**Kick-off: teaching aircraft for schools**

We will make a drone for schools and colleges: a tailless flying wing that takes off and lands vertically and cruises on its wing. Dealers sell it as a kit. Pupils assemble it, fly it, break it and mend it, so dealers must be able to supply single parts and a class must be able to fit them with small hand tools. Volume is 200 a year. It is a middle-priced product: cost counts, but less than mass and easy repair.

What it has to do:

- Take-off mass at most 900 g, cameras included. That is the weight class the schools fly in.
- Carry a separately sold camera set of 50 g: one forward camera with an M12 lens, and one downward board camera with two M2 clearance holes 28 mm apart.
- Hover for 6 minutes, drawing 215 W at most.
- Run on the dealers' stock battery: 14.8 V, 1800 mAh, 105 x 34 x 27 mm, 185 g, XT60 plug. Batteries are changed without tools.
- Keep full control up to 20 m/s, and stand pull-ups of 3 g.
- Survive vertical touchdowns at 1 m/s, and stand ready for take-off on ground sloping 10 degrees.
- Fit, assembled, on a shelf space of 1200 x 500 x 200 mm. Nothing in the kit's carton may be longer than 600 mm.
- Fly outdoors on dry days, 0 to 35 °C.
- Use a 2.4 GHz link. The teacher must be able to stop the propellers from the transmitter, and the craft must land by itself if the link is lost.

We are a small model-aircraft workshop. We have saws, a router, a laser cutter, printers, a lathe and a small mill, plus covering and painting. Outside suppliers do moulding, sheet metal, castings, composites and circuit boards. Motors, radios and other model-trade parts come from the usual wholesalers.

---

**How it gets off the ground**

Mass rules this job. The battery and cameras take 235 g of the 900 g, which leaves 665 g for everything else.

A wing with four lift motors and a pusher is the easiest to control. But a motor, propeller and speed controller weigh about 44 g, so five such drives weigh 220 g against 88 g for two. Two tilting motors save that mass but need two more servos and pivots, which pupils will break. I choose a tailsitter: two fixed motors, and the whole craft stands on its tail and pitches over. The only moving surfaces are two elevons.

In hover the elevons have only the propellers' wash, so the motors sit ahead of them, 179 mm each side of the middle. Elevons together pitch the craft, opposed they turn it about its upright axis, and a difference in thrust tilts it sideways.

Two swallow-tailed tip plates and a central fin reach back to y = 420 and are the feet. Their flats end 64 mm from the middle plane. The centre of gravity should lie 217 mm above the ground, so the craft tips at atan(64/217) = 16 degrees.

**Span and the carton**

The shelf allows a span of 1200 mm. With the tongue that fixes it to the pod, each panel would then be 587 mm long, which leaves no padding in a 600 mm carton. At 1010 mm a panel is 492 mm. The root chord is 265 mm, the tip chord 185 mm and the section is symmetrical, 11 % thick. That gives about 0.23 m² of wing.

**Thrust**

I size for 1.07 kg, because my mass estimate comes out there. Each drive must then hover at 1.07 x 9.81 / 2 = 5.3 N. A 2306.5 motor of 2300 rpm/V with a three-blade 6042 propeller should need 0.059 N m for this. At 20 A it gives 20 x 4.15 mN m = 0.083 N m, and at the 30 A limit 0.125 N m and about 11 N of thrust. The propeller sits directly on the bell; a gearbox would only add mass.

The motor makes about 20 W of heat in hover. It bolts to a 2 mm plywood plate, which keeps the hot base off the printed nacelle. Nacelle and cowl are PETG, not PLA, for the same reason. The cowl's 31.5 mm bore leaves 141 mm² round the bell for air.

**The wing**

A built-up wing of ribs and spars is light but slow to make and hard to mend. I use foam cores under 0.5 mm cedar skins. The core is dense foam board, about 150 kg/m³, routed as an upper and a lower half and hollowed from inside, leaving a 2 mm lining under the skin and 2 mm webs. Two halves let the router reach the pockets, the lead channels and the seats for tubes and pins. Light bead foam would have to stay solid, as it won't hold 2 mm webs. I come back to that choice below.

An 8 x 6 mm carbon tube, 500 mm long, joins the panels through the pod. At 3 g each panel lifts about 13.7 N at 210 mm from the root, or 2.9 N m. On the tube's 34 mm³ section modulus that is 84 MPa, low for carbon. Full thrust, 11 N at 124 mm from the root, adds 1.4 N m in the other plane, or 40 MPa. Together that makes 93 MPa, and carbon tube bears over 500. The tube slides in a glass-fibre sleeve in each panel. Three plywood ribs hold the sleeve: at the root, at the motor and near its outer end. The motor rib's nose also enters a socket in the nacelle and so sets the thrust line.

**Landing on the wing tips**

The tip feet lever each wing about the front of its root, and the joint tries to open behind. I estimate up to 75 N of outward pull at 1 m/s. A plywood tongue takes it, with its head behind the root rib and an M3 screw into a post in the pod. Alone, the post would lever about 2 N m into a 0.9 mm belly. So a former runs from root wall to root wall just under the tongues and ties both posts together. It leans 45 degrees, so it prints without support.

Pupils will break the tip plates, so each is held by two tapping screws, 70 mm apart. The 2 mm tip rib is too thin for their threads. They bite into printed plugs, whose shoulders bear on the rib from behind. The 75 N at the tongue comes from 75 x 110 / 450 = 18 N at the tip. On one foot, 64 mm off the screws' line, this loads each screw crosswise with 19 N, or 3.5 MPa on the 2.5 mm plywood, which bears over 20. A sideways knock pulls at the threads instead, and has to be tested.

**Pod and tray**

At 200 a year, mould tools for a 350 mm shell don't pay. The pod is printed in PLA, standing on its rear bulkhead, which makes the inner rails and most bosses need a sloping underside. The canopy holds by two dowels and two pairs of magnets. It has a 16.5 mm port for the forward camera; the downward one has its own port and posts in the belly.

The battery and the boards sit on one laser-cut plywood tray that is fitted out on the bench. The joiner tube crosses above it, so it lifts out once the wings, the tube and six screws are out. The battery lies in a box of two stops and two cheeks under a strap. The power board gives each speed controller its own 30 A fuse, and feeds the 5 V converter and the camera socket through separate ones.

**Elevons**

At 20 m/s and 35 degrees I take a hinge moment coefficient of 0.37: 245 Pa x 0.0186 m² x 0.042 m x 0.37 = 0.07 N m. A 12 g metal-geared servo gives 0.1 N m steadily and 0.25 N m stalled. Arm and horn are both 19 mm, so the ratio is 1 to 1. At full throw a stalled servo pushes 0.25 / (0.019 x cos 35°) = 16 N through the rod. The 1.5 mm steel wire buckles at over 80 N across its 75 mm span.

The hinge is tape on the lower face, with a second strip lining the groove so that the first can't peel. The elevon is a sawn cedar strip with its front edge bevelled 3.6 mm. With the 1 mm gap, this clears the throw.

**Leads, assembly, repair**

The motor's lead runs in a 16 x 7 mm channel and the servo's in an 11 x 6 mm one. Both let the plugs through. Draw cords are laid in before the core is closed, and later an old lead can pull in a new one.

Each panel is built complete: sleeve with its ribs, tongue, pin and screw plugs between the core halves, then end ribs, edge strips and skins, then servo, nacelle, motor, elevon and tip plate. The tube goes through the pod, the panels slide on, and one screw each, reached under the canopy, holds them. A servo comes out once its lead is unplugged, its rod is unclamped and two screws are undone. With the propeller off, the cowl pulls off by hand. A tip plate comes off with its two screws.

**Check against the brief**

- Take-off mass, 900 g: **missed**. I estimate 1020 g without cameras and 1070 g with them. The dense cores alone weigh 183 g. Solid cores of 30 kg/m³ bead foam would weigh 81 g and bring the craft to 970 g with cameras. They are the first change to make, once a trial panel shows that so soft a foam holds the skins, ribs and screw plugs, and stands the warmth of the motor leads. The last 70 g must come out of the printed shells and the plywood. How thin these can be and still stand the landings has to be worked out.
- Camera set: met for the downward camera, which has its port, and posts 28 mm apart. Missed for the forward one, which has a port but no fixing yet. The canopy needs a mount for it behind the port; whether the camera clears the battery there has to be worked out. The 50 g is in the hover figures.
- Hover, 6 minutes at 215 W: **missed**, narrowly. 80 % of 26.6 Wh at 215 W lasts 5.9 minutes. Getting down to 900 g should cure it: 215 x (900/1070)^1.5 = 166 W, which lasts 7.7 minutes. That is still to be tested.
- Battery: met. The box is 106 x 38 mm inside, of which the strap takes 2 mm of width, and the battery is changed without tools.
- Control at 20 m/s: to be tested; the servo has 0.1 N m for 0.07.
- 3 g: to be tested. The tube is safe, the glued joints are unproven.
- Touchdown at 1 m/s: to be tested, with sideways knocks on the tip plates' screws. The tongue and its post are the weak spot.
- 10 degree slope: met, 16 degrees. The body's tail ends only 1 mm short of the feet, so a stone can touch it. The tail cone must end further forward, and so must the fin's rear edge beside it, which is level with the feet; how far has to be worked out.
- Shelf: met, 1014 x 420 x 152 mm over the propellers and the tip plates' screws. Carton: met, the longest piece is the 500 mm tube.
- 0 to 35 °C: to be tested at the motors, and at the PLA pod in the sun. The black wings can reach the 60 °C or so at which PLA softens, so their servo frames and tip plugs must become PETG, or the film white.
- 2.4 GHz link: met, the receiver is made for it.
- Stopping and link loss: to be tested; the flight controller does both, and pulling the battery plug cuts everything.
- Repair with small hand tools: met for servos, motors, propellers, tip plates and whole wing panels. Missed for nacelles, fin and tail cone, which are glued on. Screws must replace the glue on all three; their seats in the thin ribs and shells have to be worked out, and will add a few grams.
- Cost: not costed.

I haven't drawn the changes that are still needed: the model that follows has the dense cores, the shells and plywood at their present weight, the glued nacelles, fin and tail cone, the long tail, PLA parts in black wings, and no forward camera mount. I won't release it before the mass is down, the camera has its mount, the glued parts can be unscrewed, the tail and the wings' PLA parts or film are changed, the cost is known and the tests listed above are passed.

design.py (build123d, millimetres) builds the pieces and their assembly, and ends with product, the parts list, where each made piece names the folder of its shop programs. Its other words: bodies: what moves as one, the first standing still; joins: how the copies of a body hold; joints: a tree, each at 0 in the pose drawn; loops: pins that close a linkage; cables: drawn only; order: each copy with the way it comes from, and how far; show: about six seconds of the product at work; yearly: how many are made in a year; spec: the ratings, loads, sizes and flows of such a product; drives: what moves each axis; tools: tool points with their payload; balances: it walks, flies, swims or balances. Part 1 of 3:

FILE: design.py
"""Educational VTOL flying wing: a twin-motor tailsitter with wood-skinned foam wings and a printed pod.

The airframe's pieces share one origin, the tip of the nose: x along the span, y aft, z toward the servo face.
Handed pieces are drawn on the +x side, which is called right here.
"""
import functools
import math

from build123d import *


# ---- Plan
SPAN, LENGTH, HEIGHT = 1010, 420, 140
PLATE_T = 2.5
ROOT_X, TIP_X = 55, SPAN / 2 - PLATE_T
ROOT_LE, TIP_LE, HINGE_Y, TRAILING_Y = 125, 205, 348, 390
SWEEP = (TIP_LE - ROOT_LE) / (TIP_X - ROOT_X)
GLUE = 0.1  # bond line
SLIP = 0.3  # play of a pin in a printed hole

# ---- Wing section: symmetrical, 11 % thick
HINGE_T, HINGE_GAP = 6, 1
WING_END = HINGE_Y - HINGE_GAP / 2
ARCH, ARCH_POWER, NOSE_TRIM = 0.163, 0.6, 0.008
NOSE_SHARE = 0.03  # share of the chord that the leading strip takes
SHARES = (NOSE_SHARE, 0.045, 0.07, 0.11, 0.17, 0.25, 0.35, 0.5, 0.65, 0.8, 0.9, 1)

# ---- Inside the wing
SKIN_T = 0.5
RIB_T, STRIP_W = 2, 5
CORE_X0, CORE_X1 = ROOT_X + RIB_T, TIP_X - RIB_T
CORE_END = WING_END - STRIP_W
JOINER_Y, JOINER_D, JOINER_BORE, JOINER_L = 215, 8, 6, 500
SLEEVE_D, SLEEVE_BORE, SLEEVE_L = 9, 8.1, 193
PIN_Y, PIN_D, PIN_L, PIN_OUT = 305, 4, 20, 7
DOWEL_D, DOWEL_L = 3, 12
TIP_SCREW_YS, TIP_PLUG_D, TIP_PLUG_L, TIP_NECK_D = (235, 305), 8, 5.5, 5
TONGUE_Y, TONGUE_W, TONGUE_HEAD, WING_SCREW_X = 235, 14, (10, 22), 20
MOTOR_LEAD_Y, SERVO_LEAD_Y, MOTOR_WAY_X, WAY_BEND = 175, 270, 168, 22
MOTOR_WAY, SERVO_WAY = (16, 7), (11, 6)  # closed, smooth channels; each lets its lead's plug through
SLEEVE_RIB_X, RIB_REACH, RIB_NOSE = 241, 17, (2.5, 8)  # the ribs reach so far past the joiner; the motor rib's nose: ahead of the leading edge, high
LINING, WEB, POCKET_R, POCKET_LAND, POCKET_LEAST, SPAR_TIP_Y = 2, 2, 2.6, 6, 1, 245

# ---- Elevon and its drive
ELEVON_L, ELEVON_X, ELEVON_EDGE, BEVEL = 442, 277, 1.5, 3.6
THROW = 35  # degrees each way
TAPE_T, TAPE_W = 0.05, 12
HINGE_Z = -HINGE_T / 2
CRANK = 19  # servo arm and horn are equally long
HORN_T, HORN_Y, HORN_TONGUE, HORN_PLATE = 1.5, 359.5, 8, (10, 14, 1)
ROD_D, ROD_L, ROD_OUT = 1.5, 86, 5
CONNECTOR_D, CONNECTOR_L, STUD_D, STUD_L, CLAMP_D = 5.5, 8.6, 2, 4.2, 2.5
ROD_X = ELEVON_X + HORN_T / 2 + ROD_OUT
SERVO_CASE, SERVO_LUGS, SERVO_HOLES, SERVO_OFFSET = (23, 12, 22), 32, 28, 5.5  # 12 g micro servo size
LUG_Z, LUG_T, GEAR_CAP, SPLINE_D, SPLINE_L = 16, 2, 3, 4.8, 3.4
FRAME_X, FRAME_Y, FRAME_SIZE, FRAME_WALL, FRAME_R = 264.5, 278, (38, 36), 1.8, 3.5
FRAME_FLOOR = 1.2
FRAME_LOW = -SERVO_CASE[1] / 2 - FRAME_FLOOR
SERVO_X, SERVO_Y = 249, FRAME_Y - SERVO_OFFSET
ARM_HUB, SERVO_SCREW_L, SERVO_SCREW_HEAD = (7, 2.4), 8, 6
SERVO_SCREW_AT = (SERVO_X + LUG_Z - 2.1, 13.8)  # x, and y each way from the frame's middle

# ---- Propeller drive: 2306.5 outrunner with four M3 on a 16 bolt circle (the trade's 16 x 16), 6042 propeller on M5
MOTOR_X, MOTOR_Y = 179, 138.5
BELL_D, MOTOR_H, MOTOR_CIRCLE, STATOR_D, STATOR_H, BASE_T, SHAFT_D = 28.5, 19, 16, 23, 6.5, 3.8, 5
PROP_PITCH, HUB_D, HUB_H, BLADE_TURN = 107, 13, 7, 93
BLADE = ((4, 8, 0, 0), (12, 11, -0.5, 0.5), (22, 17, -1.5, 1.5), (34, 19.5, -2, 2.5), (48, 17.5, -1.5, 3), (62, 13.5, -1, 2.5),
         (70, 10, -1.5, 1.5), (73.5, 7, -3, 0.3), (75.8, 2, -6.5, -1.5))  # radius, chord, sweep, rise
COWL_Y, SEAM_Y, NACELLE_R, NACELLE_WALL, COWL_BORE, COWL_SPIGOT = 121, 128, 21.5, 1, 31.5, 3
NACELLE = ((NACELLE_R, SEAM_Y), (21.2, 140), (20.2, 152), (18.1, 166), (15.3, 179), (13.1, 187))  # radius, y; the tail is blunt
NACELLE_RIM, BOSS_L = 0.6, 8.3
SPINE_T, SPINE_Y, SHOE_W, SHOE_T = 1.35, 143.5, 14, 0.9  # the nacelle's web and its two shoes, over the motor rib
AIR_R, AIR_D, LEAD_SLOT = 8.8, 4.5, 6  # air holes through the motor's base and plate
LATCH_R, LATCH_T, LATCH_W, LATCH_Z, BARB = 19.4, 1.1, 11, -2, 0.5  # the cowl's two snap arms, strained 0.5 % on the way in
LATCH_RAMP = 0.65  # the holding face stands at 57 degrees, so that fingers pull the cowl off
MOUNT_D, MOUNT_T, MOUNT_SCREW_R, MOUNT_ANGLES, LEAD_R = 39.6, 2, 17, (0, 120, 240), 16
PILOT_D = 1.8  # for 2.2 tapping screws

# ---- Pod
BODY = ((2.5, 0, 2.5), (19, 6, 15.5), (29.5, 14, 22), (36.5, 22, 26), (43.5, 37, 31), (50.5, 66, 37), (53, 98, 40), (51.3, 125, 40.3), (46, 160, 39),
        (39, 200, 36), (31, 258, 31), (23, 348, 21), (16.5, 390, 14.5), (11, 411, 10), (3, 419, 3))  # half width, y, half height
FULLNESS = 2.2  # 2 would be an ellipse
WALL, ROOT_WALL, BULKHEAD = 0.9, 1.6, 1.2
NOSE_CONE = 1.3  # inside, the nose closes at a slope that prints in the air
FILLET_X, FILLET_RISE = 12, 13.5
STUB_EDGE = ((52.5, TRAILING_Y), (43, 391), (33, 394.5), (23, 401), (15, 408), (10, 413))  # x, y of the trailing edge beside the tail
CANOPY_END, SILL_LOW, SILL_HIGH, SILL_RAMP, CANOPY_GAP = 258, -4, 21, (60, 165), 0.2
FLANGE_W, FLANGE_T = 3.5, 1.1
PORT_D, PORT_Z, PORT_TILT, PORT_DEPTH = 16.5, 6.5, 20, 10
VENTS, VENT_W, VENT_L, VENT_SLANT = ((18.5, 220), (21.8, 217), (25.1, 214), (28.4, 211)), 1.3, 16, 10
BLANK_Y, BLANK_W, BLANK_T, BLANK_R, LENS_D = 175, 16, 1.6, 3, 12
MAGNET_D, MAGNET_H, MAGNET_AT = 6, 3, (39, 52)
CANOPY_DOWEL, TAIL_DOWEL_X, GUIDE_Y = (11, 25), 29, 105
RAIL_X, RAIL_Y0, POST_D, INSERT_D, INSERT_L = 21, 44, 9.6, 4, 4
RAIL_TAB = (48, 58)  # from y to y
BRACE_Y, BRACE_T, BRACE_PLAY, BRACE_R = TONGUE_Y + 1.5, 2 * WALL, 1, 3  # the former that braces the wing screws' posts, and its notch round the tray's tail
CAMERA_HOLES, CAMERA_SEAT = 28, -28  # two posts for a board camera with M2 holes 28 apart
KEEL_Z = -27  # top of the rib that stiffens the belly
FIN_Y, FIN_ROOT, FIN_BULGE, FOOT_R = 266, (26, 4), 5, 6
PLATE_NOSE, PLATE_BULGE, NOTCH_Y, FOOT_INNER = 6, 6, 373, {1: 22, -1: 46}

# ---- Equipment
PLY_T, TRAY_LOW = 2, -20
TRAY_TOP = TRAY_LOW + PLY_T
TRAY = ((23, 26), (31, 58), (40, 80), (40, 130), (27, 158), (23, 214), (22, TONGUE_Y), (13, TONGUE_Y), (13, 254))  # half width, y
TRAY_SCREWS = ((25.5, 60), (26, 145), (17.5, 223.5))  # x each way, y
BATTERY, BATTERY_Y, PAD_T, BATTERY_PLAY = (34, 105, 27), 87, 1, 1
STRAP_W, STRAP_T = 20, 1
STOP_SIZE, STOP_T, TAB_W, STOP_TAB_X = (49, 18), 3, 8, 10
STOP_YS = (BATTERY_Y - BATTERY[1] / 2 - BATTERY_PLAY - STOP_T / 2, BATTERY_Y + BATTERY[1] / 2 + STOP_T / 2)
CHEEK_X, CHEEK_H, CHEEK_END, CHEEK_TAB_YS = 20, 14, 4.5, (40, 66, 108, 133)
STACK_Y, STACK_HOLES, SPACER_H, PCB_T = 191, 30.5, 4, 1.6  # 30.5 square controller pattern
DAMPER_D, DAMPER_NECK, DAMPER_H = 6, 4, 3  # M3 grommet for the controller's 4 mm holes
BOARD_W, BOARD_FRONT, BOARD_REAR, BOARD_R = 52, -43, 19, 3
BOARD_Z = TRAY_TOP + SPACER_H
CONTROLLER_W, CONTROLLER_Z = 36, BOARD_Z + PCB_T + SPACER_H + DAMPER_H
XT60_AT, XT30_AT, HEADER_AT, BOARD_POST = (0, -37.5), (22.3, -25.5), (22.5, 11), (12.2, -38.5)  # on the power board, from the middle of the stack
XT30_TURN = 270  # plus forward
XT60, XT30, HEADER = (15.5, 8.1, 7.2, 4.3), (10.2, 5.2, 5, 1.6), (7.6, 2.5, 2.54, 0.64)  # width, depth, pitch, pin
ESC, ESC_AT, MR30 = (14, 28, 5.5), (33, 104), (13, 8, 5)
TIE_W, TIE_T = 2.5, 1
RECEIVER, RECEIVER_AT = (11, 18, 3.5), (0, 222)
GPS, GPS_AT = (18, 18, 7), (0, 244)


def leading_edge(x):
    return ROOT_LE + (x - ROOT_X) * SWEEP


def ordinate(x, share, inset=0.0):
    """y and z of the wing's face at a share of the chord, inset under it, and its slope there."""
    chord = WING_END - leading_edge(x)
    arch = ARCH * share**ARCH_POWER - NOSE_TRIM
    slope = ARCH * ARCH_POWER * share ** (ARCH_POWER - 1) * (1 - share) - arch
    depth = inset / math.hypot(1, slope)
    return leading_edge(x) + share * chord + depth * slope, HINGE_T / 2 + chord * arch * (1 - share) - depth, slope


def wing_height(x, y):
    return ordinate(x, (y - leading_edge(x)) / (WING_END - leading_edge(x)))[1]


def fillet_rise(x):
    """How far the hollow fillet lifts the wing stub's face toward the body."""
    return FILLET_RISE * ((ROOT_X - x) / (ROOT_X - FILLET_X)) ** 2


def flank(x, side, inset=0.0, rise=0.0):
    """The wing's upper (1) or lower (-1) face at x, from the leading strip to the hinge."""
    rows = [ordinate(x, share, inset) for share in SHARES]
    chord = WING_END - leading_edge(x)
    ways = [Vector(0, chord, side * chord * row[2]) for row in (rows[0], rows[-1])]
    return Edge.make_spline([Vector(x, y, side * (z + rise)) for y, z, _ in rows], ways, parameters=list(SHARES), scale=False)


def nose(x, inset=0.0, rise=0.0):
    """The round leading edge at x, from the upper flank to the lower one."""
    y, z, slope = ordinate(x, NOSE_SHARE, inset)
    front, z = leading_edge(x) + inset, z + rise
    run = (y - front) / 2
    return [Edge.make_bezier((x, front, 0), (x, front, side * z / 2), (x, y - run, side * (z - run * slope)), (x, y, side * z)) for side in (1, -1)]


def between(a, b):
    """The face between two curves whose ends are joined by straight lines."""
    return Face(Wire([a, Edge.make_line(a @ 1, b @ 1), b, Edge.make_line(b @ 0, a @ 0)]))


def aerofoil(x, inset=0.0, rise=0.0, past=0.0):
    """The whole section at x, running on straight by past behind the hinge."""
    upper, lower = (flank(x, side, inset, rise) for side in (1, -1))
    tail = [upper @ 1, *([upper @ 1 + Vector(0, past), lower @ 1 + Vector(0, past)] if past else []), lower @ 1]
    return Face(Wire([*nose(x, inset, rise), upper, lower, *(Edge.make_line(a, b) for a, b in zip(tail, tail[1:]))]))


def slab(x=(-600, 600), y=(-50, 500), z=(-100, 100)):
    return Solid.make_box(x[1] - x[0], y[1] - y[0], z[1] - z[0], Plane((x[0], y[0], z[0])))


# ======== Pod
BODY_LINE = Edge.make_spline([Vector(*row) for row in BODY])
BODY_STATIONS = [BODY_LINE @ (k / 500) for k in range(501)]


def body_size(y):
    """Half width and half height of the body at y."""
    a, b = next((a, b) for a, b in zip(BODY_STATIONS, BODY_STATIONS[1:]) if b.Y >= y)
    at = a + (b - a) * ((y - a.Y) / (b.Y - a.Y))
    return at.X, at.Z


def body_width(y, z):
    w, h = body_size(y)
    return w * (1 - abs(z / h) ** FULLNESS) ** (1 / FULLNESS)


def body_section(w, y, h):
    turns = [math.radians(15 * k) for k in range(13)]
    reach = [(abs(math.cos(t)) ** FULLNESS + abs(math.sin(t)) ** FULLNESS) ** (-1 / FULLNESS) for t in turns]
    return Face(Wire([Edge.make_spline([Vector(w * r * math.cos(t), y, side * h * r * math.sin(t)) for t, r in zip(turns, reach)],
                                       [Vector(0, 0, way * side * h) for way in (1, -1)], parameters=turns, scale=False) for side in (1, -1)]))


@functools.cache
def body(wall=0.0):
    """The teardrop of the pod, or with wall the room inside it."""
    sections, count = [body_section(NOSE_CONE * BULKHEAD, BULKHEAD, NOSE_CONE * BULKHEAD)] if wall else [], 44
    for k in range(count + 1):
        at, way = BODY_LINE @ (k / count), BODY_LINE % (k / count)
        w, h = (size - wall * math.hypot(1, rate / way.Y) for size, rate in ((at.X, way.X), (at.Z, way.Z)))
        if wall:
            w, h = (size / (1 + (size / NOSE_CONE / at.Y) ** 12) ** (1 / 12) if at.Y else 0 for size in (w, h))
        if not wall or min(w, h) > 3:
            sections.append(body_section(w, at.Y, h))
    with BuildPart() as teardrop:
        loft(sections)
    return teardrop.part


@functools.cache
def stubs(wall=0.0):
    """Both wing stubs, which swell into the body, or the room inside them."""
    end = ROOT_X - (ROOT_WALL if wall else 0)
    stations = [FILLET_X + (end - FILLET_X) * k / 4 for k in range(5)]
    with BuildPart() as stub:
        loft([aerofoil(x, wall, fillet_rise(x), past=2) for x in stations])
    return [stub.part, stub.part.mirror(Plane.YZ)]


def sill_height(y):
    t = min(max((y - SILL_RAMP[0]) / (SILL_RAMP[1] - SILL_RAMP[0]), 0), 1)
    return SILL_LOW + (SILL_HIGH - SILL_LOW) * t * t * (3 - 2 * t)


def over_sill(lift, end):
    """All that lies more than lift above the canopy's sill, from the nose to end."""
    y0, y1 = SILL_RAMP
    third = (y1 - y0) / 3
    with BuildPart() as room:
        with BuildSketch(Plane.YZ):
            with BuildLine():
                Bezier((y0, SILL_LOW + lift), (y0 + third, SILL_LOW + lift), (y1 - third, SILL_HIGH + lift), (y1, SILL_HIGH + lift))
                Polyline((y1, SILL_HIGH + lift), (end, SILL_HIGH + lift), (end, 60), (-10, 60), (-10, SILL_LOW + lift), (y0, SILL_LOW + lift))
            make_face()
        extrude(amount=70, both=True)
    return room.part


def opening_width(y):
    return body_width(y, sill_height(y)) - WALL - FLANGE_W


@functools.cache
def sill_flange():
    """The inward flanges on which pod and canopy meet, before the hull clips them."""
    edge = [(opening_width(y), y) for y in (30, 44, 60, 80, GUIDE_Y, 130, 160, 200, CANOPY_END)]
    with BuildPart() as flange:
        add(over_sill(-FLANGE_T, CANOPY_END + 1))
        add(over_sill(FLANGE_T + CANOPY_GAP, CANOPY_END + 2), mode=Mode.SUBTRACT)
        with BuildSketch():
            with BuildLine():
                Spline(*edge)
                Polyline(edge[-1], (edge[-1][0], CANOPY_END + 3), (0, CANOPY_END + 3))
                Line(edge[0], (0, 3))
                mirror(about=Plane.YZ)
            make_face()
        extrude(amount=60, both=True, mode=Mode.SUBTRACT)
    return flange.part


def fin_groove(more=0.0):
    """The grooves for both fins; with more, the spines that they are sunk in."""
    front, rear = FIN_ROOT
    with BuildPart() as grooves:
        with BuildSketch(Plane.YZ):
            Polygon((FIN_Y - GLUE - more, front - GLUE - more), (LENGTH, rear - GLUE - more), (LENGTH, 50), (FIN_Y - GLUE - more, 50), align=None)
            mirror(about=Plane.XZ)
        extrude(amount=PLATE_T / 2 + GLUE + more, both=True)
    return grooves.part


def side_profile(points, x0, x1):
    """A prism across the craft, through points (y, z)."""
    return Solid.extrude(Face(Wire.make_polygon([(x0, y, z) for y, z in points])), (x1 - x0, 0, 0))


def magnet_boss(side, way):
    """A seat for a magnet above (1) or below (-1) the sill, tied to the wall by a gusset that prints in the air."""
    x, y = MAGNET_AT
    r = MAGNET_D / 2 + 1.3
    with BuildPart() as boss:
        with BuildSketch(Plane.XY.offset(SILL_LOW)):
            Polygon(*[(side * u, v) for u, v in ((x - r, y - r), (x + 14, y - r), (x + 14, y + 22), (x - r, y + r - 1))][::side], align=None)
        extrude(amount=way * (MAGNET_H + 1.3))
    return boss.part


def rail_post(side, x, y, top):
    """A post for a tapping screw, tied to the rail by a gusset that prints in the air."""
    r = 2.5
    face = x + math.copysign(r, x - RAIL_X)
    plan = [(RAIL_X, y - r), (face, y - r), (face, y + 0.4 * r), (RAIL_X, y + 0.4 * r + abs(face - RAIL_X))]
    return Solid.extrude(Face(Wire.make_polygon([(side * u, v, top) for u, v in plan])), (0, 0, -25))


def post_brace():
    """A former from root wall to root wall, close under the tongues, which takes the wings' pull off the posts. It leans so that it prints in the air."""
    top, drop = POST_TOP - SLIP, 40
    tail_x, tail_y = TRAY[-1]
    with BuildPart() as brace:
        add(side_profile([(BRACE_Y, top), (BRACE_Y + BRACE_T, top), (BRACE_Y + BRACE_T + drop, top - drop), (BRACE_Y + drop, top - drop)], -ROOT_X, ROOT_X))
        with BuildSketch():
            with Locations((0, tail_y + BRACE_PLAY)):
                RectangleRounded(2 * (tail_x + BRACE_PLAY), drop, BRACE_R, align=(Align.CENTER, Align.MAX))
        extrude(amount=-drop, mode=Mode.SUBTRACT)
    return brace.part


def root_windows(more=0.0):
    """The mouths of both leads' channels, flat: x is the craft's y."""
    with BuildSketch() as windows:
        for y, (w, h) in ((MOTOR_LEAD_Y, MOTOR_WAY), (SERVO_LEAD_Y, SERVO_WAY)):
            with Locations((y, 0)):
                RectangleRounded(w + 1 + 2 * more, h + 1 + more, 1 + 1.5 * more)
    return windows.sketch


BLANK_Z = -body_size(BLANK_Y)[1]
POST_TOP = -PLY_T / 2
RAIL_POSTS = [*[(x, y, TRAY_LOW, 8.5) for x, y in TRAY_SCREWS], (CAMERA_HOLES / 2, BLANK_Y, CAMERA_SEAT, 6)]  # x, y, top, depth of the pilot hole


@functools.cache
def make_pod():
    """Printed standing on its rear bulkhead. Rails carry the tray, and their tabs and the two posts of the wing screws locate it."""
    with BuildPart() as room:
        add(body(WALL))
        add(stubs(WALL + 0.1))
        add(slab(y=(HINGE_Y - BULKHEAD, 500)), mode=Mode.SUBTRACT)
        add(sill_flange(), mode=Mode.SUBTRACT)
        add(fin_groove(WALL), mode=Mode.SUBTRACT)
        former = SILL_HIGH - 2
        add(side_profile([(CANOPY_END - 1, former), (CANOPY_END + 4, former), (CANOPY_END + 24, former + 20), (CANOPY_END - 1, former + 20)], -24, 24), mode=Mode.SUBTRACT)
        keel_end = BLANK_Y - BLANK_W / 2
        add(side_profile([(10, -45), (keel_end + 9, -45), (keel_end - 11, KEEL_Z), (10, KEEL_Z)], -WALL / 2, WALL / 2), mode=Mode.SUBTRACT)
        for side in (1, -1):
            add(magnet_boss(side, -1), mode=Mode.SUBTRACT)
            rail = [(RAIL_Y0, -45), (TONGUE_Y + 52, -45), (TONGUE_Y + 8, POST_TOP), (TONGUE_Y - 2, POST_TOP), (TONGUE_Y - 2, TRAY_LOW),
                    (RAIL_TAB[1], TRAY_LOW), (RAIL_TAB[1] - PLY_T, TRAY_TOP - SLIP), (RAIL_TAB[0] + 1, TRAY_TOP - SLIP), (RAIL_TAB[0], TRAY_LOW), (RAIL_Y0, TRAY_LOW)]
            add(side_profile(rail, side * RAIL_X - WALL / 2, side * RAIL_X + WALL / 2), mode=Mode.SUBTRACT)
            add([rail_post(side, x, y, top) for x, y, top, _ in RAIL_POSTS], mode=Mode.SUBTRACT)
            with BuildSketch(Plane.XY.offset(POST_TOP)):
                with Locations((side * WING_SCREW_X, TONGUE_Y)):
                    Circle(POST_D / 2)
                Polygon(*[(side * u, TONGUE_Y + v) for u, v in ((WING_SCREW_X - 3.3, 3.3), (WING_SCREW_X + 3.8, 2.7), (RAIL_X + 0.3, 7), (RAIL_X - 0.3, 7.4))][::side], align=None)
            extrude(amount=-40, mode=Mode.SUBTRACT)
        add(post_brace(), mode=Mode.SUBTRACT)
        with BuildSketch(Plane.XZ.offset(-HINGE_Y)):
            with GridLocations(2 * TAIL_DOWEL_X, 1, 2, 1):
                Circle(DOWEL_D / 2 + 1.5)
        extrude(amount=DOWEL_L / 2 + 1.5, mode=Mode.SUBTRACT)
        for z, w in ((-2, BLANK_W + 13), (BLANK_T + 1.4, BLANK_W + 3)):
            with BuildSketch(Plane.XY.offset(BLANK_Z + z)):
                with Locations((0, BLANK_Y)):
                    Rectangle(w, w)
        loft(mode=Mode.SUBTRACT)
    with BuildPart() as pod:
        add(body())
        add(stubs())
        add(slab(y=(HINGE_Y, 500)), mode=Mode.SUBTRACT)
        add(room.part, mode=Mode.SUBTRACT)
        add(over_sill(0, CANOPY_END), mode=Mode.SUBTRACT)
        add(fin_groove(), mode=Mode.SUBTRACT)
        with BuildSketch(Plane.YZ.offset(ROOT_X - 4)) as root_holes:
            with Locations((JOINER_Y, 0)):
                Circle((JOINER_D + SLIP) / 2)
            with Locations((PIN_Y, 0)):
                Circle((PIN_D + SLIP) / 2)
            with Locations((TONGUE_Y, 0)):
                Rectangle(TONGUE_W + 2 * SLIP, PLY_T + 2 * SLIP)
            add(root_windows(more=2))
        extrude(root_holes.sketch, amount=5, mode=Mode.SUBTRACT)
        extrude(root_holes.sketch.mirror(Plane.YZ), amount=5, dir=(-1, 0, 0), mode=Mode.SUBTRACT)
        with BuildSketch(Plane.XZ.offset(-HINGE_Y)):
            with GridLocations(2 * TAIL_DOWEL_X, 1, 2, 1):
                Circle(DOWEL_D / 2 + GLUE)
        extrude(amount=DOWEL_L / 2 + 0.3, mode=Mode.SUBTRACT)
        with BuildSketch(Plane.XZ.offset(-HINGE_Y)):
            Ellipse(17, 10)
        extrude(amount=BULKHEAD + 0.5, mode=Mode.SUBTRACT)
        with BuildSketch(Plane.XZ.offset(-CANOPY_END)):
            with Locations((CANOPY_DOWEL[0], CANOPY_DOWEL[1]), (-CANOPY_DOWEL[0], CANOPY_DOWEL[1])):
                Circle((DOWEL_D + SLIP) / 2)
        extrude(amount=-DOWEL_L / 2 - 0.5, mode=Mode.SUBTRACT)
        with BuildSketch(Plane.XY.offset(BLANK_Z + BLANK_T)):
            with Locations((0, BLANK_Y)):
                RectangleRounded(BLANK_W + 2 * GLUE, BLANK_W + 2 * GLUE, BLANK_R + GLUE)
        extrude(amount=-4, mode=Mode.SUBTRACT)
        with Locations((0, BLANK_Y, BLANK_Z)):
            Cylinder(LENS_D / 2, 10, mode=Mode.SUBTRACT)
        with Locations((0, TONGUE_Y, POST_TOP)), GridLocations(2 * WING_SCREW_X, 1, 2, 1):
            Cylinder(INSERT_D / 2, 2 * (INSERT_L + 2), mode=Mode.SUBTRACT)
        with Locations((0, MAGNET_AT[1], SILL_LOW + CANOPY_GAP / 2)), GridLocations(2 * MAGNET_AT[0], 1, 2, 1):
            Cylinder(MAGNET_D / 2 + GLUE, 2 * MAGNET_H, mode=Mode.SUBTRACT)
        for x, y, top, depth in RAIL_POSTS:
            with Locations((x, y, top), (-x, y, top)):
                Cylinder(PILOT_D / 2, 2 * depth, mode=Mode.SUBTRACT)
    return pod.part


@functools.cache
def make_canopy():
    """The top of the pod with the nose port and the vents. Two dowels hold its rear, two magnets its front."""
    end = CANOPY_END - CANOPY_GAP
    with BuildPart() as room:
        add(body(WALL))
        add(slab(y=(end - BULKHEAD, 500)), mode=Mode.SUBTRACT)
        add(sill_flange(), mode=Mode.SUBTRACT)
        add([magnet_boss(side, 1) for side in (1, -1)], mode=Mode.SUBTRACT)
        with BuildSketch(Plane.XZ.offset(-end)):
            with Locations((CANOPY_DOWEL[0], CANOPY_DOWEL[1]), (-CANOPY_DOWEL[0], CANOPY_DOWEL[1])):
                Circle(DOWEL_D / 2 + 1.5)
        extrude(amount=DOWEL_L / 2 + 1.2, mode=Mode.SUBTRACT)
    with BuildPart() as canopy:
        add(body())
        add(room.part, mode=Mode.SUBTRACT)
        add(over_sill(CANOPY_GAP, end), mode=Mode.INTERSECT)
        with BuildSketch(Plane((0, 2.5, PORT_Z), z_dir=Vector(0, -1, 0).rotate(Axis.X, -PORT_TILT))):
            Circle(PORT_D / 2)
        extrude(amount=8, both=True, mode=Mode.SUBTRACT)
        # The port's floor
        with BuildSketch(Plane.XY.offset(SILL_LOW + CANOPY_GAP)):
            Polygon((0, PORT_DEPTH), *[(side * (body_width(y, SILL_LOW) - 3), y) for side, y in ((-1, 40), (-1, 14), (-1, 3), (1, 3), (1, 14), (1, 40))], align=None)
        extrude(amount=FLANGE_T, dir=(0, 0, 1))
        with BuildSketch(Plane.XY.offset(SILL_HIGH + FLANGE_T + 0.5)):
            with Locations(*VENTS):
                SlotOverall(VENT_L, VENT_W, rotation=90 + VENT_SLANT)
            mirror(about=Plane.YZ)
        extrude(amount=20, mode=Mode.SUBTRACT)
        with BuildSketch(Plane.XZ.offset(-end)):
            with Locations((CANOPY_DOWEL[0], CANOPY_DOWEL[1]), (-CANOPY_DOWEL[0], CANOPY_DOWEL[1])):
                Circle(DOWEL_D / 2 + GLUE)
        extrude(amount=DOWEL_L / 2 - CANOPY_GAP, mode=Mode.SUBTRACT)
        with Locations((0, MAGNET_AT[1], SILL_LOW + CANOPY_GAP / 2)), GridLocations(2 * MAGNET_AT[0], 1, 2, 1):
            Cylinder(MAGNET_D / 2 + GLUE, 2 * MAGNET_H, mode=Mode.SUBTRACT)
        # Two guides reach down inside the pod's flange and keep the nose centred.
        x, y = opening_width(GUIDE_Y - 12), GUIDE_Y - 10
        guide = [(y - 5, sill_height(y - 5) + 1.2), (y - 3, sill_height(y) - 3), (y + 2, sill_height(y) - 3), (y + 9, sill_height(y + 9) + 1.2)]
        root = [(v, sill_height(v) + lift) for v, lift in ((y - 5, 0.5), (y + 16, 0.5), (y + 16, 1.7), (y - 5, 1.7))]
        plan = Face(Wire.make_polygon([(x - 2, y - 5, -10), (x + 2, y - 5, -10), (x + 2, y + 15, -10), (x - 2, y + 9.5, -10)]))
        tab = side_profile(guide, x - 2, x - 0.7) + (side_profile(root, x - 3, x + 3) & Solid.extrude(plan, (0, 0, 30)))
        add([tab, tab.mirror(Plane.YZ)])
    return canopy.part


def tail_section(x, end, inset=0.0):
    high = HINGE_T / 2 + fillet_rise(x)
    slope = (high - ELEVON_EDGE / 2) / (end - HINGE_Y)
    rear = ELEVON_EDGE / 2
    if inset:
        high, rear = high - inset, 0.3
        end = HINGE_Y + (high - rear) / slope
    return Face(Wire.make_polygon([(x, HINGE_Y - 1, high + slope), (x, end, rear), (x, end, -rear), (x, HINGE_Y - 1, -high - slope)]))


@functools.cache
def make_tail_cone():
    """Ends the body and the stubs between the elevons; glued to the pod on two dowels."""
    outer, inner = (Solid.make_loft([tail_section(x, y, inset).outer_wire() for x, y in rows]) for rows, inset in ((STUB_EDGE, 0), (STUB_EDGE[1:], WALL + 0.2)))
    with BuildPart() as room:
        add(body(WALL))
        add([inner, inner.mirror(Plane.YZ)])
        floor, ridge = HINGE_Y + BULKHEAD, LENGTH - 12
        add(side_profile([(floor, floor - ridge), (ridge, 0), (floor, ridge - floor)], -ROOT_X, ROOT_X), mode=Mode.INTERSECT)
        add(fin_groove(WALL), mode=Mode.SUBTRACT)
        with BuildSketch(Plane.XZ.offset(-HINGE_Y)):
            with GridLocations(2 * TAIL_DOWEL_X, 1, 2, 1):
                Circle(DOWEL_D / 2 + 1.5)
        extrude(amount=-DOWEL_L / 2 - 1.2, mode=Mode.SUBTRACT)
    with BuildPart() as cone:
        add(body())
        add([outer, outer.mirror(Plane.YZ)])
        add(slab(y=(HINGE_Y, 500)), mode=Mode.INTERSECT)
        add(room.part, mode=Mode.SUBTRACT)
        add(fin_groove(), mode=Mode.SUBTRACT)
        with BuildSketch(Plane.XZ.offset(-HINGE_Y)):
            with GridLocations(2 * TAIL_DOWEL_X, 1, 2, 1):
                Circle(DOWEL_D / 2 + GLUE)
        extrude(amount=-DOWEL_L / 2, mode=Mode.SUBTRACT)
        with BuildSketch(Plane.XZ.offset(-HINGE_Y)):
            Ellipse(17, 8)
        extrude(amount=-BULKHEAD - 0.5, mode=Mode.SUBTRACT)
    return cone.part


def make_camera_blank():
    """Shuts the port of the optional downward camera."""
    with BuildPart() as blank:
        with BuildSketch():
            RectangleRounded(BLANK_W, BLANK_W, BLANK_R)
        extrude(amount=BLANK_T)
        chamfer(blank.edges().group_by(Axis.Z)[0], 0.3)
        with Locations((0, 0, BLANK_T)):
            Cylinder(LENS_D / 2 - GLUE, 1.4, align=(Align.CENTER, Align.CENTER, Align.MIN))
        chamfer(blank.edges().group_by(Axis.Z)[-1], 0.3)
    return blank.part


def make_fin():
    """One half of the central fin, flat: x is the craft's y."""
    front, rear = FIN_ROOT
    shoulder = (FIN_Y, body_size(FIN_Y)[1] + 1)
    with BuildPart() as fin:
        with BuildSketch() as outline:
            with BuildLine():
                Polyline(shoulder, (FIN_Y, front), (LENGTH, rear), (LENGTH, HEIGHT / 2), (LENGTH - 2 * FOOT_R, HEIGHT / 2))
                SagittaArc(shoulder, (LENGTH - 2 * FOOT_R, HEIGHT / 2), FIN_BULGE)
            make_face()
            fillet(outline.vertices().group_by(Axis.X)[-1].sort_by(Axis.Y)[-1], FOOT_R)
        extrude(amount=PLATE_T)
    return fin.part


def make_tip_plate():
    """A swallow-tailed plate whose two ends are feet, flat: x is the craft's y."""
    corner = (LENGTH - 2 * FOOT_R, HEIGHT / 2)
    with BuildPart() as plate:
        with BuildSketch() as outline:
            with BuildLine():
                ThreePointArc((TIP_LE + 4, -PLATE_NOSE), (TIP_LE - 0.5, 0), (TIP_LE + 4, PLATE_NOSE))
                for side in (1, -1):
                    SagittaArc((TIP_LE + 4, side * PLATE_NOSE), (corner[0], side * corner[1]), side * PLATE_BULGE)
                    Polyline((corner[0], side * corner[1]), (LENGTH, side * corner[1]), (LENGTH, side * FOOT_INNER[side]), (NOTCH_Y, 0))
            make_face()
            fillet([v for v in outline.vertices() if v.X > LENGTH - 1 or abs(v.X - NOTCH_Y) < 1], FOOT_R)
            with Locations(*[(y, 0) for y in TIP_SCREW_YS]):
                Circle(2.4 / 2, mode=Mode.SUBTRACT)
        extrude(amount=PLATE_T)
    return plate.part


# ======== Wing panel
FRAME_X0, FRAME_X1 = FRAME_X - FRAME_SIZE[0] / 2, FRAME_X + FRAME_SIZE[0] / 2
FRAME_Y0, FRAME_Y1 = FRAME_Y - FRAME_SIZE[1] / 2, FRAME_Y + FRAME_SIZE[1] / 2
SLEEVE_END = ROOT_X + SLEEVE_L
LEAD_X = MOTOR_X - LEAD_R
STRIP_GAP = (MOTOR_WAY_X - MOTOR_WAY[0] / 2 + 1, MOTOR_X + RIB_T / 2 + GLUE)  # under the nacelle, for the motor's lead and rib
# Round seats between the core's halves: x of the open end, x of the blind end, y, radius
SEATS = [(CORE_X0 - 5, SLEEVE_END, JOINER_Y, (SLEEVE_D + GLUE) / 2), (CORE_X0 - 5, ROOT_X - PIN_OUT + PIN_L, PIN_Y, (PIN_D + GLUE) / 2),
         *[(CORE_X1 + 5, CORE_X1 - TIP_PLUG_L, y, (TIP_PLUG_D + GLUE) / 2) for y in TIP_SCREW_YS]]
# Slots for the motor rib and the sleeve rib: x, from y, to y
RIB_SLOTS = [(MOTOR_X, leading_edge(MOTOR_X), JOINER_Y + RIB_REACH), (SLEEVE_RIB_X, JOINER_Y - RIB_REACH, JOINER_Y + RIB_REACH)]
# Bays between the core's webs: from x, to x, how many
BAYS = ((CORE_X0 + 3, 72, 1), (74, MOTOR_X - 3, 4), (MOTOR_X + 3, SLEEVE_RIB_X - 3, 2), (FRAME_X0, FRAME_X1, 2), (FRAME_X1 + WEB, CORE_X1 - 11, 8))
# Where the core stays solid: from x, to x, middle y, width
SOLID = ((CORE_X0, MOTOR_WAY_X, MOTOR_LEAD_Y, MOTOR_WAY[0] + 2 * WEB), (MOTOR_WAY_X - WAY_BEND, MOTOR_X + NACELLE_R, NACELLE[-1][1] - 30, 60),
         (CORE_X0, SLEEVE_END, JOINER_Y, SLEEVE_D + 2 * WEB + 1), (SLEEVE_END, FRAME_X1, JOINER_Y, WEB), (FRAME_X1, CORE_X1, SPAR_TIP_Y, WEB),
         (CORE_X0, CORE_X0 + TONGUE_HEAD[0], TONGUE_Y, TONGUE_HEAD[1] + 2 * WEB), (CORE_X0, CORE_X0 + PIN_L - PIN_OUT, PIN_Y, PIN_D + 2 * WEB),
         (CORE_X0, FRAME_X0, SERVO_LEAD_Y, SERVO_WAY[0] + 2 * WEB), (FRAME_X0, FRAME_X1, FRAME_Y, FRAME_SIZE[1] + 2 * WEB))


def pocket_floor(x, y0, y1):
    """Points (y, depth) of a floor that runs one lining under the skin: ramps, and a level land at the deepest place."""
    depth = lambda y: wing_height(x, y) - SKIN_T - LINING
    start = max((y0 + k for k in range(int(y1 - y0 - POCKET_LAND) + 1)), key=lambda y: min(depth(y), depth(y + POCKET_LAND)))
    start = y0 if start - y0 < POCKET_LAND else y1 - POCKET_LAND if y1 - start < 2 * POCKET_LAND else start
    end = start + POCKET_LAND
    level = min(depth(start), depth(end))
    ramp = lambda a, b: [a + (b - a) * (k / n) ** 1.3 for n in [math.ceil(abs(b - a) / 18 - 1e-6)] for k in range(n)]
    return [(y, min(depth(y), level)) for y in (*ramp(y0, start), start, end, *ramp(y1, end)[::-1])]


@functools.cache
def core_pockets():
    """From x, to x and the floor of each pocket."""
    pockets = []
    for first, last, count in BAYS:
        pitch = (last - first + WEB) / count
        for x0, x1 in ((first + k * pitch, first + (k + 1) * pitch - WEB) for k in range(count)):
            deep = [y for y in range(math.ceil(ordinate(x1, NOSE_SHARE)[0] + WEB), int(CORE_END - WEB)) if wing_height(x1, y) - SKIN_T - LINING > POCKET_LEAST]
            bands = sorted((y - w / 2, y + w / 2) for a, b, y, w in SOLID if a < x1 - 1 and b > x0 + 1)
            y0 = deep[0]
            for y1, after in [*bands, (deep[-1], 0)]:
                if y1 - y0 >= 2 * POCKET_LAND:
                    pockets.append((x0, x1, pocket_floor(x1, y0, y1)))
                y0 = max(y0, after)
    return pockets

def motor_channel():
    """From the leading edge, in one sweep, to the root."""
    corner = (MOTOR_WAY_X - WAY_BEND, MOTOR_LEAD_Y - WAY_BEND)
    with BuildSketch() as channel:
        with BuildLine():
            for r in (WAY_BEND - MOTOR_WAY[0] / 2, WAY_BEND + MOTOR_WAY[0] / 2):
                CenterArc(corner, r, 0, 90)
                Polyline((corner[0] + r, corner[1]), (corner[0] + r, MOTOR_Y + 5), (MOTOR_WAY_X, MOTOR_Y + 5))
                Polyline((corner[0], corner[1] + r), (CORE_X0 - 5, corner[1] + r), (CORE_X0 - 5, MOTOR_LEAD_Y))
        make_face()
    return channel.sketch


def groove(x1, y, width):
    """A straight groove from the root to x1."""
    with BuildSketch() as outline:
        with Locations((x1, y)):
            RectangleRounded(x1 - CORE_X0 + 5, width, POCKET_R, align=(Align.MAX, Align.CENTER))
    return outline.sketch


# Grooves for the servo's lead and the tongue's head: to x, y, width, depth in each half
GROOVES = [(FRAME_X0 + 5, SERVO_LEAD_Y, SERVO_WAY[0], SERVO_WAY[1] / 2), (CORE_X0 + TONGUE_HEAD[0] + 3, TONGUE_Y, TONGUE_HEAD[1] + 2 * GLUE, PLY_T / 2)]


def rib_slot(x, y0, y1):
    with BuildSketch() as slot:
        with Locations((x, (y0 + y1) / 2)):
            SlotCenterToCenter(y1 - y0, RIB_T + 2 * GLUE, rotation=90)
    return slot.sketch


def servo_pocket():
    with BuildSketch() as pocket:
        with Locations((FRAME_X, FRAME_Y)):
            RectangleRounded(FRAME_SIZE[0] + GLUE, FRAME_SIZE[1] + GLUE, FRAME_R)
    return pocket.sketch


def core_section(x):
    """What lies between the skins, run on forward to the leading strip's glue face."""
    upper, lower = (flank(x, side, SKIN_T) for side in (1, -1))
    y, z, slope = ordinate(x, NOSE_SHARE, SKIN_T)
    front = ordinate(x, NOSE_SHARE)[0]
    corners = [upper @ 0, *(Vector(x, front, side * (z - slope * (y - front))) for side in (1, -1)), lower @ 0]
    return Face(Wire([upper, Edge.make_line(upper @ 1, lower @ 1), lower, *(Edge.make_line(a, b) for a, b in zip(corners, corners[1:]))]))


@functools.cache
def hollow_core():
    """The upper half of the core, before the servo's pocket is cut."""
    with BuildPart() as core:
        loft([core_section(x) for x in (CORE_X0, CORE_X1)], ruled=True)
        add(slab(y=(0, CORE_END), z=(0, 50)), mode=Mode.INTERSECT)
        rooms = [side_profile([(floor[0][0], -1), *floor, (floor[-1][0], -1)], x0, x1) for x0, x1, floor in core_pockets()]
        add([room.fillet(POCKET_R, room.edges().filter_by(Axis.Z)) for room in rooms], mode=Mode.SUBTRACT)
        extrude(motor_channel(), amount=MOTOR_WAY[1] / 2, both=True, mode=Mode.SUBTRACT)
        for *outline, depth in GROOVES:
            extrude(groove(*outline), amount=depth, both=True, mode=Mode.SUBTRACT)
        for x0, x1, y, r in SEATS:
            tip = x1 + math.copysign(r, x1 - x0)
            with BuildSketch(Plane.XZ.offset(-y)):
                with BuildLine():
                    Polyline((tip, 0), (x0, 0), (x0, -r), (x1, -r))
                    TangentArc((x1, -r), (tip, 0), tangent=(tip - x1, 0))
                make_face()
            revolve(axis=Axis((0, y, 0), (1, 0, 0)), mode=Mode.SUBTRACT)
        for slot in RIB_SLOTS:
            extrude(rib_slot(*slot), amount=20, both=True, mode=Mode.SUBTRACT)
    return core.part


@functools.cache
def wing_core(face):
    """The servo's pocket goes through the upper half (1) and is blind in the lower one (-1)."""
    with BuildPart() as core:
        add(hollow_core())
        extrude(servo_pocket(), amount=20 if face > 0 else -FRAME_LOW, both=True, mode=Mode.SUBTRACT)
        if face < 0:
            mirror(about=Plane.XY, mode=Mode.REPLACE)
    return core.part


def wing_skin(face):
    with BuildPart() as skin:
        loft([between(flank(x, face), flank(x, face, SKIN_T)) for x in (CORE_X0, CORE_X1)], ruled=True)
        if face > 0:
            with BuildSketch():
                with Locations((FRAME_X, FRAME_Y)):
                    RectangleRounded(FRAME_SIZE[0] + 4 * GLUE, FRAME_SIZE[1] + 4 * GLUE, FRAME_R + 2 * GLUE)
            extrude(amount=20, mode=Mode.SUBTRACT)
    return skin.part


def other_hand(part):
    with BuildPart() as twin:
        add(part)
        mirror(about=Plane.YZ, mode=Mode.REPLACE)
    return twin.part


def make_right_upper_core():
    return wing_core(1)


def make_left_upper_core():
    return other_hand(wing_core(1))


def make_right_lower_core():
    return wing_core(-1)


def make_left_lower_core():
    return other_hand(wing_core(-1))


def make_right_upper_skin():
    return wing_skin(1)


def make_left_upper_skin():
    return other_hand(wing_skin(1))


def make_right_lower_skin():
    return wing_skin(-1)


def make_left_lower_skin():
    return other_hand(wing_skin(-1))


# The leading strip's own axes: x along its glue face, z forward out of that face
STRIP_ENDS = [Vector(x, ordinate(x, NOSE_SHARE)[0]) for x in (CORE_X0, CORE_X1)]
STRIP_SEAT = Plane(STRIP_ENDS[0], x_dir=STRIP_ENDS[1] - STRIP_ENDS[0], z_dir=(STRIP_ENDS[1] - STRIP_ENDS[0]).cross(Vector(0, 0, 1)))


def leading_strip(x0, x1):
    sections = [nose(x) for x in (x0, x1)]
    with BuildPart() as strip:
        loft([Face(Wire([a, b, Edge.make_line(a @ 1, b @ 1)])).transform_shape(STRIP_SEAT.forward_transform) for a, b in sections], ruled=True)
    return strip.part


def make_inner_leading_strip():
    return leading_strip(CORE_X0, STRIP_GAP[0])


def make_leading_strip():
    return leading_strip(STRIP_GAP[1], CORE_X1)


TRAILING_STRIP = [(y, side * (wing_height(CORE_X1, y) - SKIN_T - GLUE / 2)) for y, side in ((CORE_END, -1), (WING_END, -1), (WING_END, 1), (CORE_END, 1))]


def make_trailing_strip():
    with BuildPart() as strip:
        with BuildSketch(Plane.YZ):
            Polygon(*[(y - CORE_END, z) for y, z in TRAILING_STRIP], align=None)
        extrude(amount=CORE_X1 - CORE_X0)
    return strip.part


def rib_outline(x):
    """The wing's section laid flat: x is the craft's y."""
    return aerofoil(x).transform_shape(Plane.YZ.offset(x).forward_transform)


def make_root_rib():
    with BuildPart() as rib:
        with BuildSketch():
            add(rib_outline(ROOT_X + RIB_T / 2))
            with Locations((JOINER_Y, 0)):
                Circle((SLEEVE_D + GLUE) / 2, mode=Mode.SUBTRACT)
            with Locations((PIN_Y, 0)):
                Circle((PIN_D + GLUE) / 2, mode=Mode.SUBTRACT)
            with Locations((TONGUE_Y, 0)):
                Rectangle(TONGUE_W + 2 * GLUE, PLY_T + 2 * GLUE, mode=Mode.SUBTRACT)
            add(root_windows(), mode=Mode.SUBTRACT)
        extrude(amount=RIB_T, dir=(0, 0, 1))
    return rib.part


def inner_rib(x, y0, y1):
    """The section between the skins from y0 to y1, with the sleeve's hole, flat: x is the craft's y."""
    with BuildSketch() as outline:
        add(core_section(x + RIB_T / 2).transform_shape(Plane.YZ.offset(x + RIB_T / 2).forward_transform))
        with Locations((y0, 0)):
            Rectangle(y1 - y0, 40, align=(Align.MIN, Align.CENTER), mode=Mode.INTERSECT)
        with Locations((JOINER_Y, 0)):
            Circle((SLEEVE_D + GLUE) / 2, mode=Mode.SUBTRACT)
    return outline.sketch


RIB_NOSE_Y = leading_edge(MOTOR_X) - RIB_NOSE[0]


def make_motor_rib():
    """Ties the nacelle to both skins and to the joiner's sleeve; its nose locates the nacelle."""
    with BuildPart() as rib:
        with BuildSketch():
            add(inner_rib(*RIB_SLOTS[0]))
            with Locations((RIB_NOSE_Y, 0)):
                RectangleRounded(14, RIB_NOSE[1], 1, align=(Align.MIN, Align.CENTER))
        extrude(amount=RIB_T / 2, both=True)
    return rib.part


def make_sleeve_rib():
    """Ties the sleeve's outer end to both skins."""
    with BuildPart() as rib:
        extrude(inner_rib(*RIB_SLOTS[1]), amount=RIB_T / 2, both=True)
    return rib.part


def make_tip_rib():
    with BuildPart() as rib:
        with BuildSketch():
            add(rib_outline(TIP_X - RIB_T / 2))
            with Locations(*[(y, 0) for y in TIP_SCREW_YS]):
                Circle((TIP_NECK_D + GLUE) / 2, mode=Mode.SUBTRACT)
        extrude(amount=RIB_T, dir=(0, 0, 1))
    return rib.part


def make_tip_plug():
    """Takes a screw of the tip plate. Its shoulder bears on the tip rib from behind, its neck fills the rib's hole. Origin: the shoulder."""
    with BuildPart() as plug:
        Cylinder(TIP_PLUG_D / 2, TIP_PLUG_L, align=(Align.CENTER, Align.CENTER, Align.MAX))
        Cylinder(TIP_NECK_D / 2, RIB_T, align=(Align.CENTER, Align.CENTER, Align.MIN))
        Cylinder(PILOT_D / 2, 30, mode=Mode.SUBTRACT)
    return plug.part


def make_wing_tongue():
    """Its head lies behind the root rib; its end is screwed down inside the pod. Origin: the screw."""
    reach = CORE_X0 - WING_SCREW_X
    with BuildPart() as tongue:
        with BuildSketch():
            with Locations((reach / 2, 0)):
                Rectangle(reach, TONGUE_W)
            Circle(TONGUE_W / 2)
            with Locations((reach + TONGUE_HEAD[0] / 2, 0)):
                Rectangle(*TONGUE_HEAD)
            SlotOverall(4.2, 3.4, mode=Mode.SUBTRACT)  # takes up the tolerances of rib, tongue and pod
        extrude(amount=PLY_T)
    return tongue.part


# ======== Nacelle, about the motor's axis
def motor_seat(side=1):
    """The motor's mounting face: z forward, x outboard."""
    return Plane((side * MOTOR_X, MOTOR_Y, 0), x_dir=(side, 0, 0), z_dir=(0, -1, 0))


def mount_screws():
    return [(MOUNT_SCREW_R * math.cos(math.radians(a)), MOUNT_SCREW_R * math.sin(math.radians(a))) for a in MOUNT_ANGLES]


def motor_screws():
    return [tuple(place.position)[:2] for place in PolarLocations(MOTOR_CIRCLE / 2, 4, start_angle=45).local_locations]


def latch_pair(profile, width):
    """Two ring segments of a profile (radius, z), at the top and the bottom of the nacelle."""
    angle = math.degrees(width / LATCH_R)
    segment = Solid.revolve(Face(Wire.make_polygon([(r, 0, z) for r, z in profile])), angle, Axis.Z)
    return [segment.rotate(Axis.Z, turn - angle / 2) for turn in (90, 270)]

def make_nacelle():
    """A saddle that is glued over the leading edge, by its rim and by two shoes over the motor rib, whose nose enters the web between them.
    Three bosses take the motor plate, two lugs the cowl. Origin: the motor's seat."""
    outside = [(r, MOTOR_Y - y) for r, y in NACELLE]
    inside = [(r - NACELLE_WALL, z) for r, z in outside]
    wing, shoes = (Solid.make_loft([aerofoil(x, -lift).outer_wire() for x in (MOTOR_X - 30, MOTOR_X + 30)], True).transform_shape(motor_seat().forward_transform)
                   for lift in (GLUE, GLUE + SHOE_T))
    lug, front, socket = LATCH_R + GLUE, MOTOR_Y - SPINE_Y, RIB_T / 2 + GLUE + SPINE_T
    with BuildPart() as lands:
        with BuildSketch(Plane.XZ):
            Polygon((0, front), (0, front - 50), (SHOE_W / 2, front - 50), (SHOE_W / 2, front - 14), (socket, front - 8), (socket, front), align=None)
            mirror(about=Plane.YZ)
        extrude(amount=NACELLE_R, both=True)
        add(shoes, mode=Mode.INTERSECT)
    with BuildPart() as room:
        with BuildSketch(Plane.XZ):
            with BuildLine():
                Spline(*inside)
                Polyline(inside[0], (0, inside[0][1]), (0, inside[-1][1]), inside[-1])
            make_face()
        revolve(axis=Axis.Z)
        with BuildSketch(Plane.XY.offset(-MOUNT_T)):
            with PolarLocations(MOUNT_SCREW_R + 2, len(MOUNT_ANGLES)):
                SlotCenterToCenter(4, 5.4)
        extrude(amount=-BOSS_L, mode=Mode.SUBTRACT)
        add(latch_pair([(lug, LATCH_Z), (lug + 1, LATCH_Z - LATCH_RAMP), (lug + 1, LATCH_Z + 1.8), (lug, LATCH_Z + 0.6)], LATCH_W - 1), mode=Mode.SUBTRACT)
        add(lands.part, mode=Mode.SUBTRACT)
        add(slab((-SPINE_T / 2, SPINE_T / 2), (-30, 30), (front - 60, front)), mode=Mode.SUBTRACT)
        add(slab((-socket, socket), (-RIB_NOSE[1] / 2 - 2, RIB_NOSE[1] / 2 + 2), (front - 9, front)), mode=Mode.SUBTRACT)
    with BuildPart() as nacelle:
        with BuildSketch(Plane.XZ):
            with BuildLine():
                a = Spline(*outside)
                Polyline(outside[0], (0, outside[0][1]), (0, outside[-1][1]), outside[-1])
            make_face()
        revolve(axis=Axis.Z)
        add(room.part, mode=Mode.SUBTRACT)
        with Locations(Plane.XY.offset(-MOUNT_T)), Locations(*mount_screws()):
            Cylinder(PILOT_D / 2, 2 * BOSS_L + 0.2, mode=Mode.SUBTRACT)
        add(wing, mode=Mode.SUBTRACT)
        with Locations((0, 0, front + 1)):
            Box(RIB_T + 2 * GLUE, RIB_NOSE[1] + 2 * GLUE, 12, align=(Align.CENTER, Align.CENTER, Align.MAX), mode=Mode.SUBTRACT)
        # The saddle's feather edge ends where it is NACELLE_RIM thick
        rows = [a @ (k / 600) for k in range(601)]
        sunk = lambda x, r, y: y > leading_edge(MOTOR_X + x) + 3 and r < math.hypot(x, wing_height(MOTOR_X + x, y) + GLUE + NACELLE_RIM)
        rim = [(x, next((p.Y for p in rows if sunk(x, p.X, MOTOR_Y - p.Y)), outside[-1][1] - 1)) for x in (-16, -14, -11, -7, 0, 7, 11, 14, 16)]
        with BuildSketch(Plane.XZ):
            with BuildLine():
                Spline(*rim)
                Polyline(rim[-1], (25, rim[-1][1]), (25, -60), (-25, -60), (-25, rim[0][1]), rim[0])
            make_face()
        extrude(amount=25, both=True, mode=Mode.SUBTRACT)
    return nacelle.part


def make_cowl():
    """The ring round the motor's bell; a spigot centres it, two arms pass the motor plate's notches and snap behind the nacelle's lugs."""
    front, seam = MOTOR_Y - COWL_Y, MOTOR_Y - SEAM_Y
    bore, spigot = COWL_BORE / 2, NACELLE_R - NACELLE_WALL - GLUE
    with BuildPart() as cowl:
        with BuildSketch(Plane.XZ):
            with BuildLine():
                SagittaArc((bore + 1.6, front), (NACELLE_R, seam), 1.1)
                Polyline((NACELLE_R, seam), (spigot, seam), (spigot, seam - COWL_SPIGOT + 0.4), (spigot - 0.4, seam - COWL_SPIGOT), (spigot - 1.1, seam - COWL_SPIGOT),
                         (spigot - 1.1, seam + 2), (bore, front - 1), (bore, front), (bore + 1.6, front))
            make_face()
        revolve(axis=Axis.Z)
        inner, barb = LATCH_R - LATCH_T, LATCH_R + GLUE + BARB
        add(latch_pair([(inner, seam), (inner, 0), (NACELLE_R, 0), (NACELLE_R, seam)], LATCH_W + 2), mode=Mode.SUBTRACT)
        add(latch_pair([(inner, seam + 3.7), (inner, LATCH_Z - 2.2), (LATCH_R, LATCH_Z - 2.2), (barb, LATCH_Z - 1), (barb, LATCH_Z - BARB * LATCH_RAMP),
                        (LATCH_R, LATCH_Z + GLUE * LATCH_RAMP), (LATCH_R, seam + 3.7)], LATCH_W))
    return cowl.part


def make_motor_plate():
    with BuildPart() as plate:
        with BuildSketch():
            Circle(MOUNT_D / 2)
            Circle(4, mode=Mode.SUBTRACT)  # clears the shaft's end
            with Locations(*motor_screws()):
                Circle(3.2 / 2, mode=Mode.SUBTRACT)
            with PolarLocations(AIR_R, 4):
                Circle(AIR_D / 2, mode=Mode.SUBTRACT)
            with Locations(*mount_screws()):
                Circle(2.4 / 2, mode=Mode.SUBTRACT)
            with Locations((-LEAD_R - LEAD_SLOT / 2, 0)):
                SlotCenterToCenter(LEAD_SLOT, LEAD_SLOT, mode=Mode.SUBTRACT)
            with GridLocations(1, MOUNT_D, 1, 2):
                Rectangle(LATCH_W + 0.8, 5.8, mode=Mode.SUBTRACT)  # passes the nacelle's lugs, and keeps the cowl from turning
        extrude(amount=-MOUNT_T)
    return plate.part


# ======== Elevon, about the middle of its hinge line, and its linkage
ELEVON_CHORD = TRAILING_Y - HINGE_Y
ELEVON_TAPER = math.degrees(math.atan((HINGE_T - ELEVON_EDGE) / 2 / (ELEVON_CHORD - HINGE_GAP / 2)))


def elevon_height(aft):
    return HINGE_T / 2 - (aft - HINGE_GAP / 2) * math.tan(math.radians(ELEVON_TAPER))


ELEVON_SECTION = [(HINGE_GAP / 2, -HINGE_T / 2), (ELEVON_CHORD, -ELEVON_EDGE / 2), (ELEVON_CHORD, ELEVON_EDGE / 2),
                  (HINGE_GAP / 2 + BEVEL, elevon_height(HINGE_GAP / 2 + BEVEL)), (HINGE_GAP / 2, -HINGE_T / 2 + 0.6)]
HORN_AFT = HORN_Y - HINGE_Y
HORN_SLOT = (HORN_TONGUE + HORN_T + 2 * GLUE, HORN_T + GLUE)


def make_elevon():
    with BuildPart() as elevon:
        with BuildSketch(Plane.YZ):
            Polygon(*ELEVON_SECTION, align=None)
        extrude(amount=ELEVON_L / 2, both=True)
        with BuildSketch(Plane((0, HORN_AFT, 0)).rotated((ELEVON_TAPER, 0, 0))):
            SlotOverall(*HORN_SLOT, rotation=90)
        extrude(amount=HINGE_T, both=True, mode=Mode.SUBTRACT)
    return elevon.part


def make_horn():
    """Flat: x aft of the hinge line, y up from the chord plane. Its hole stands over the hinge line."""
    fore, aft, eye = HORN_AFT - HORN_TONGUE / 2, HORN_AFT + HORN_TONGUE / 2, HINGE_Z + CRANK
    seat = lambda x: (x, elevon_height(x) + HORN_PLATE[2] + 0.05)
    foot = lambda x: (x, -elevon_height(x) - HORN_PLATE[2] - TAPE_T)
    with BuildPart() as horn:
        with BuildSketch():
            with BuildLine():
                Polyline((-2.4, eye - 1.8), seat(fore - 2.5), seat(fore), foot(fore), foot(aft), seat(aft), seat(aft + 2.5), (aft + 2.5, seat(aft)[1] + 1.2), (1.8, eye + 2.4))
                ThreePointArc((1.8, eye + 2.4), (-1.8, eye + 2.4), (-2.4, eye - 1.8))
            make_face()
            with Locations((0, eye)):
                Circle((STUD_D + 0.1) / 2, mode=Mode.SUBTRACT)
        extrude(amount=HORN_T, dir=(0, 0, 1))
    return horn.part


def make_horn_plate():
    with BuildPart() as plate:
        with BuildSketch():
            RectangleRounded(*HORN_PLATE[:2], 2)
            Rectangle(HORN_T + 2 * GLUE, HORN_TONGUE + 4 * GLUE, mode=Mode.SUBTRACT)
        extrude(amount=HORN_PLATE[2])
    return plate.part


def make_pushrod():
    with BuildPart() as rod:
        Cylinder(ROD_D / 2, ROD_L)
        chamfer(rod.edges().filter_by(GeomType.CIRCLE), 0.3)
    return rod.part
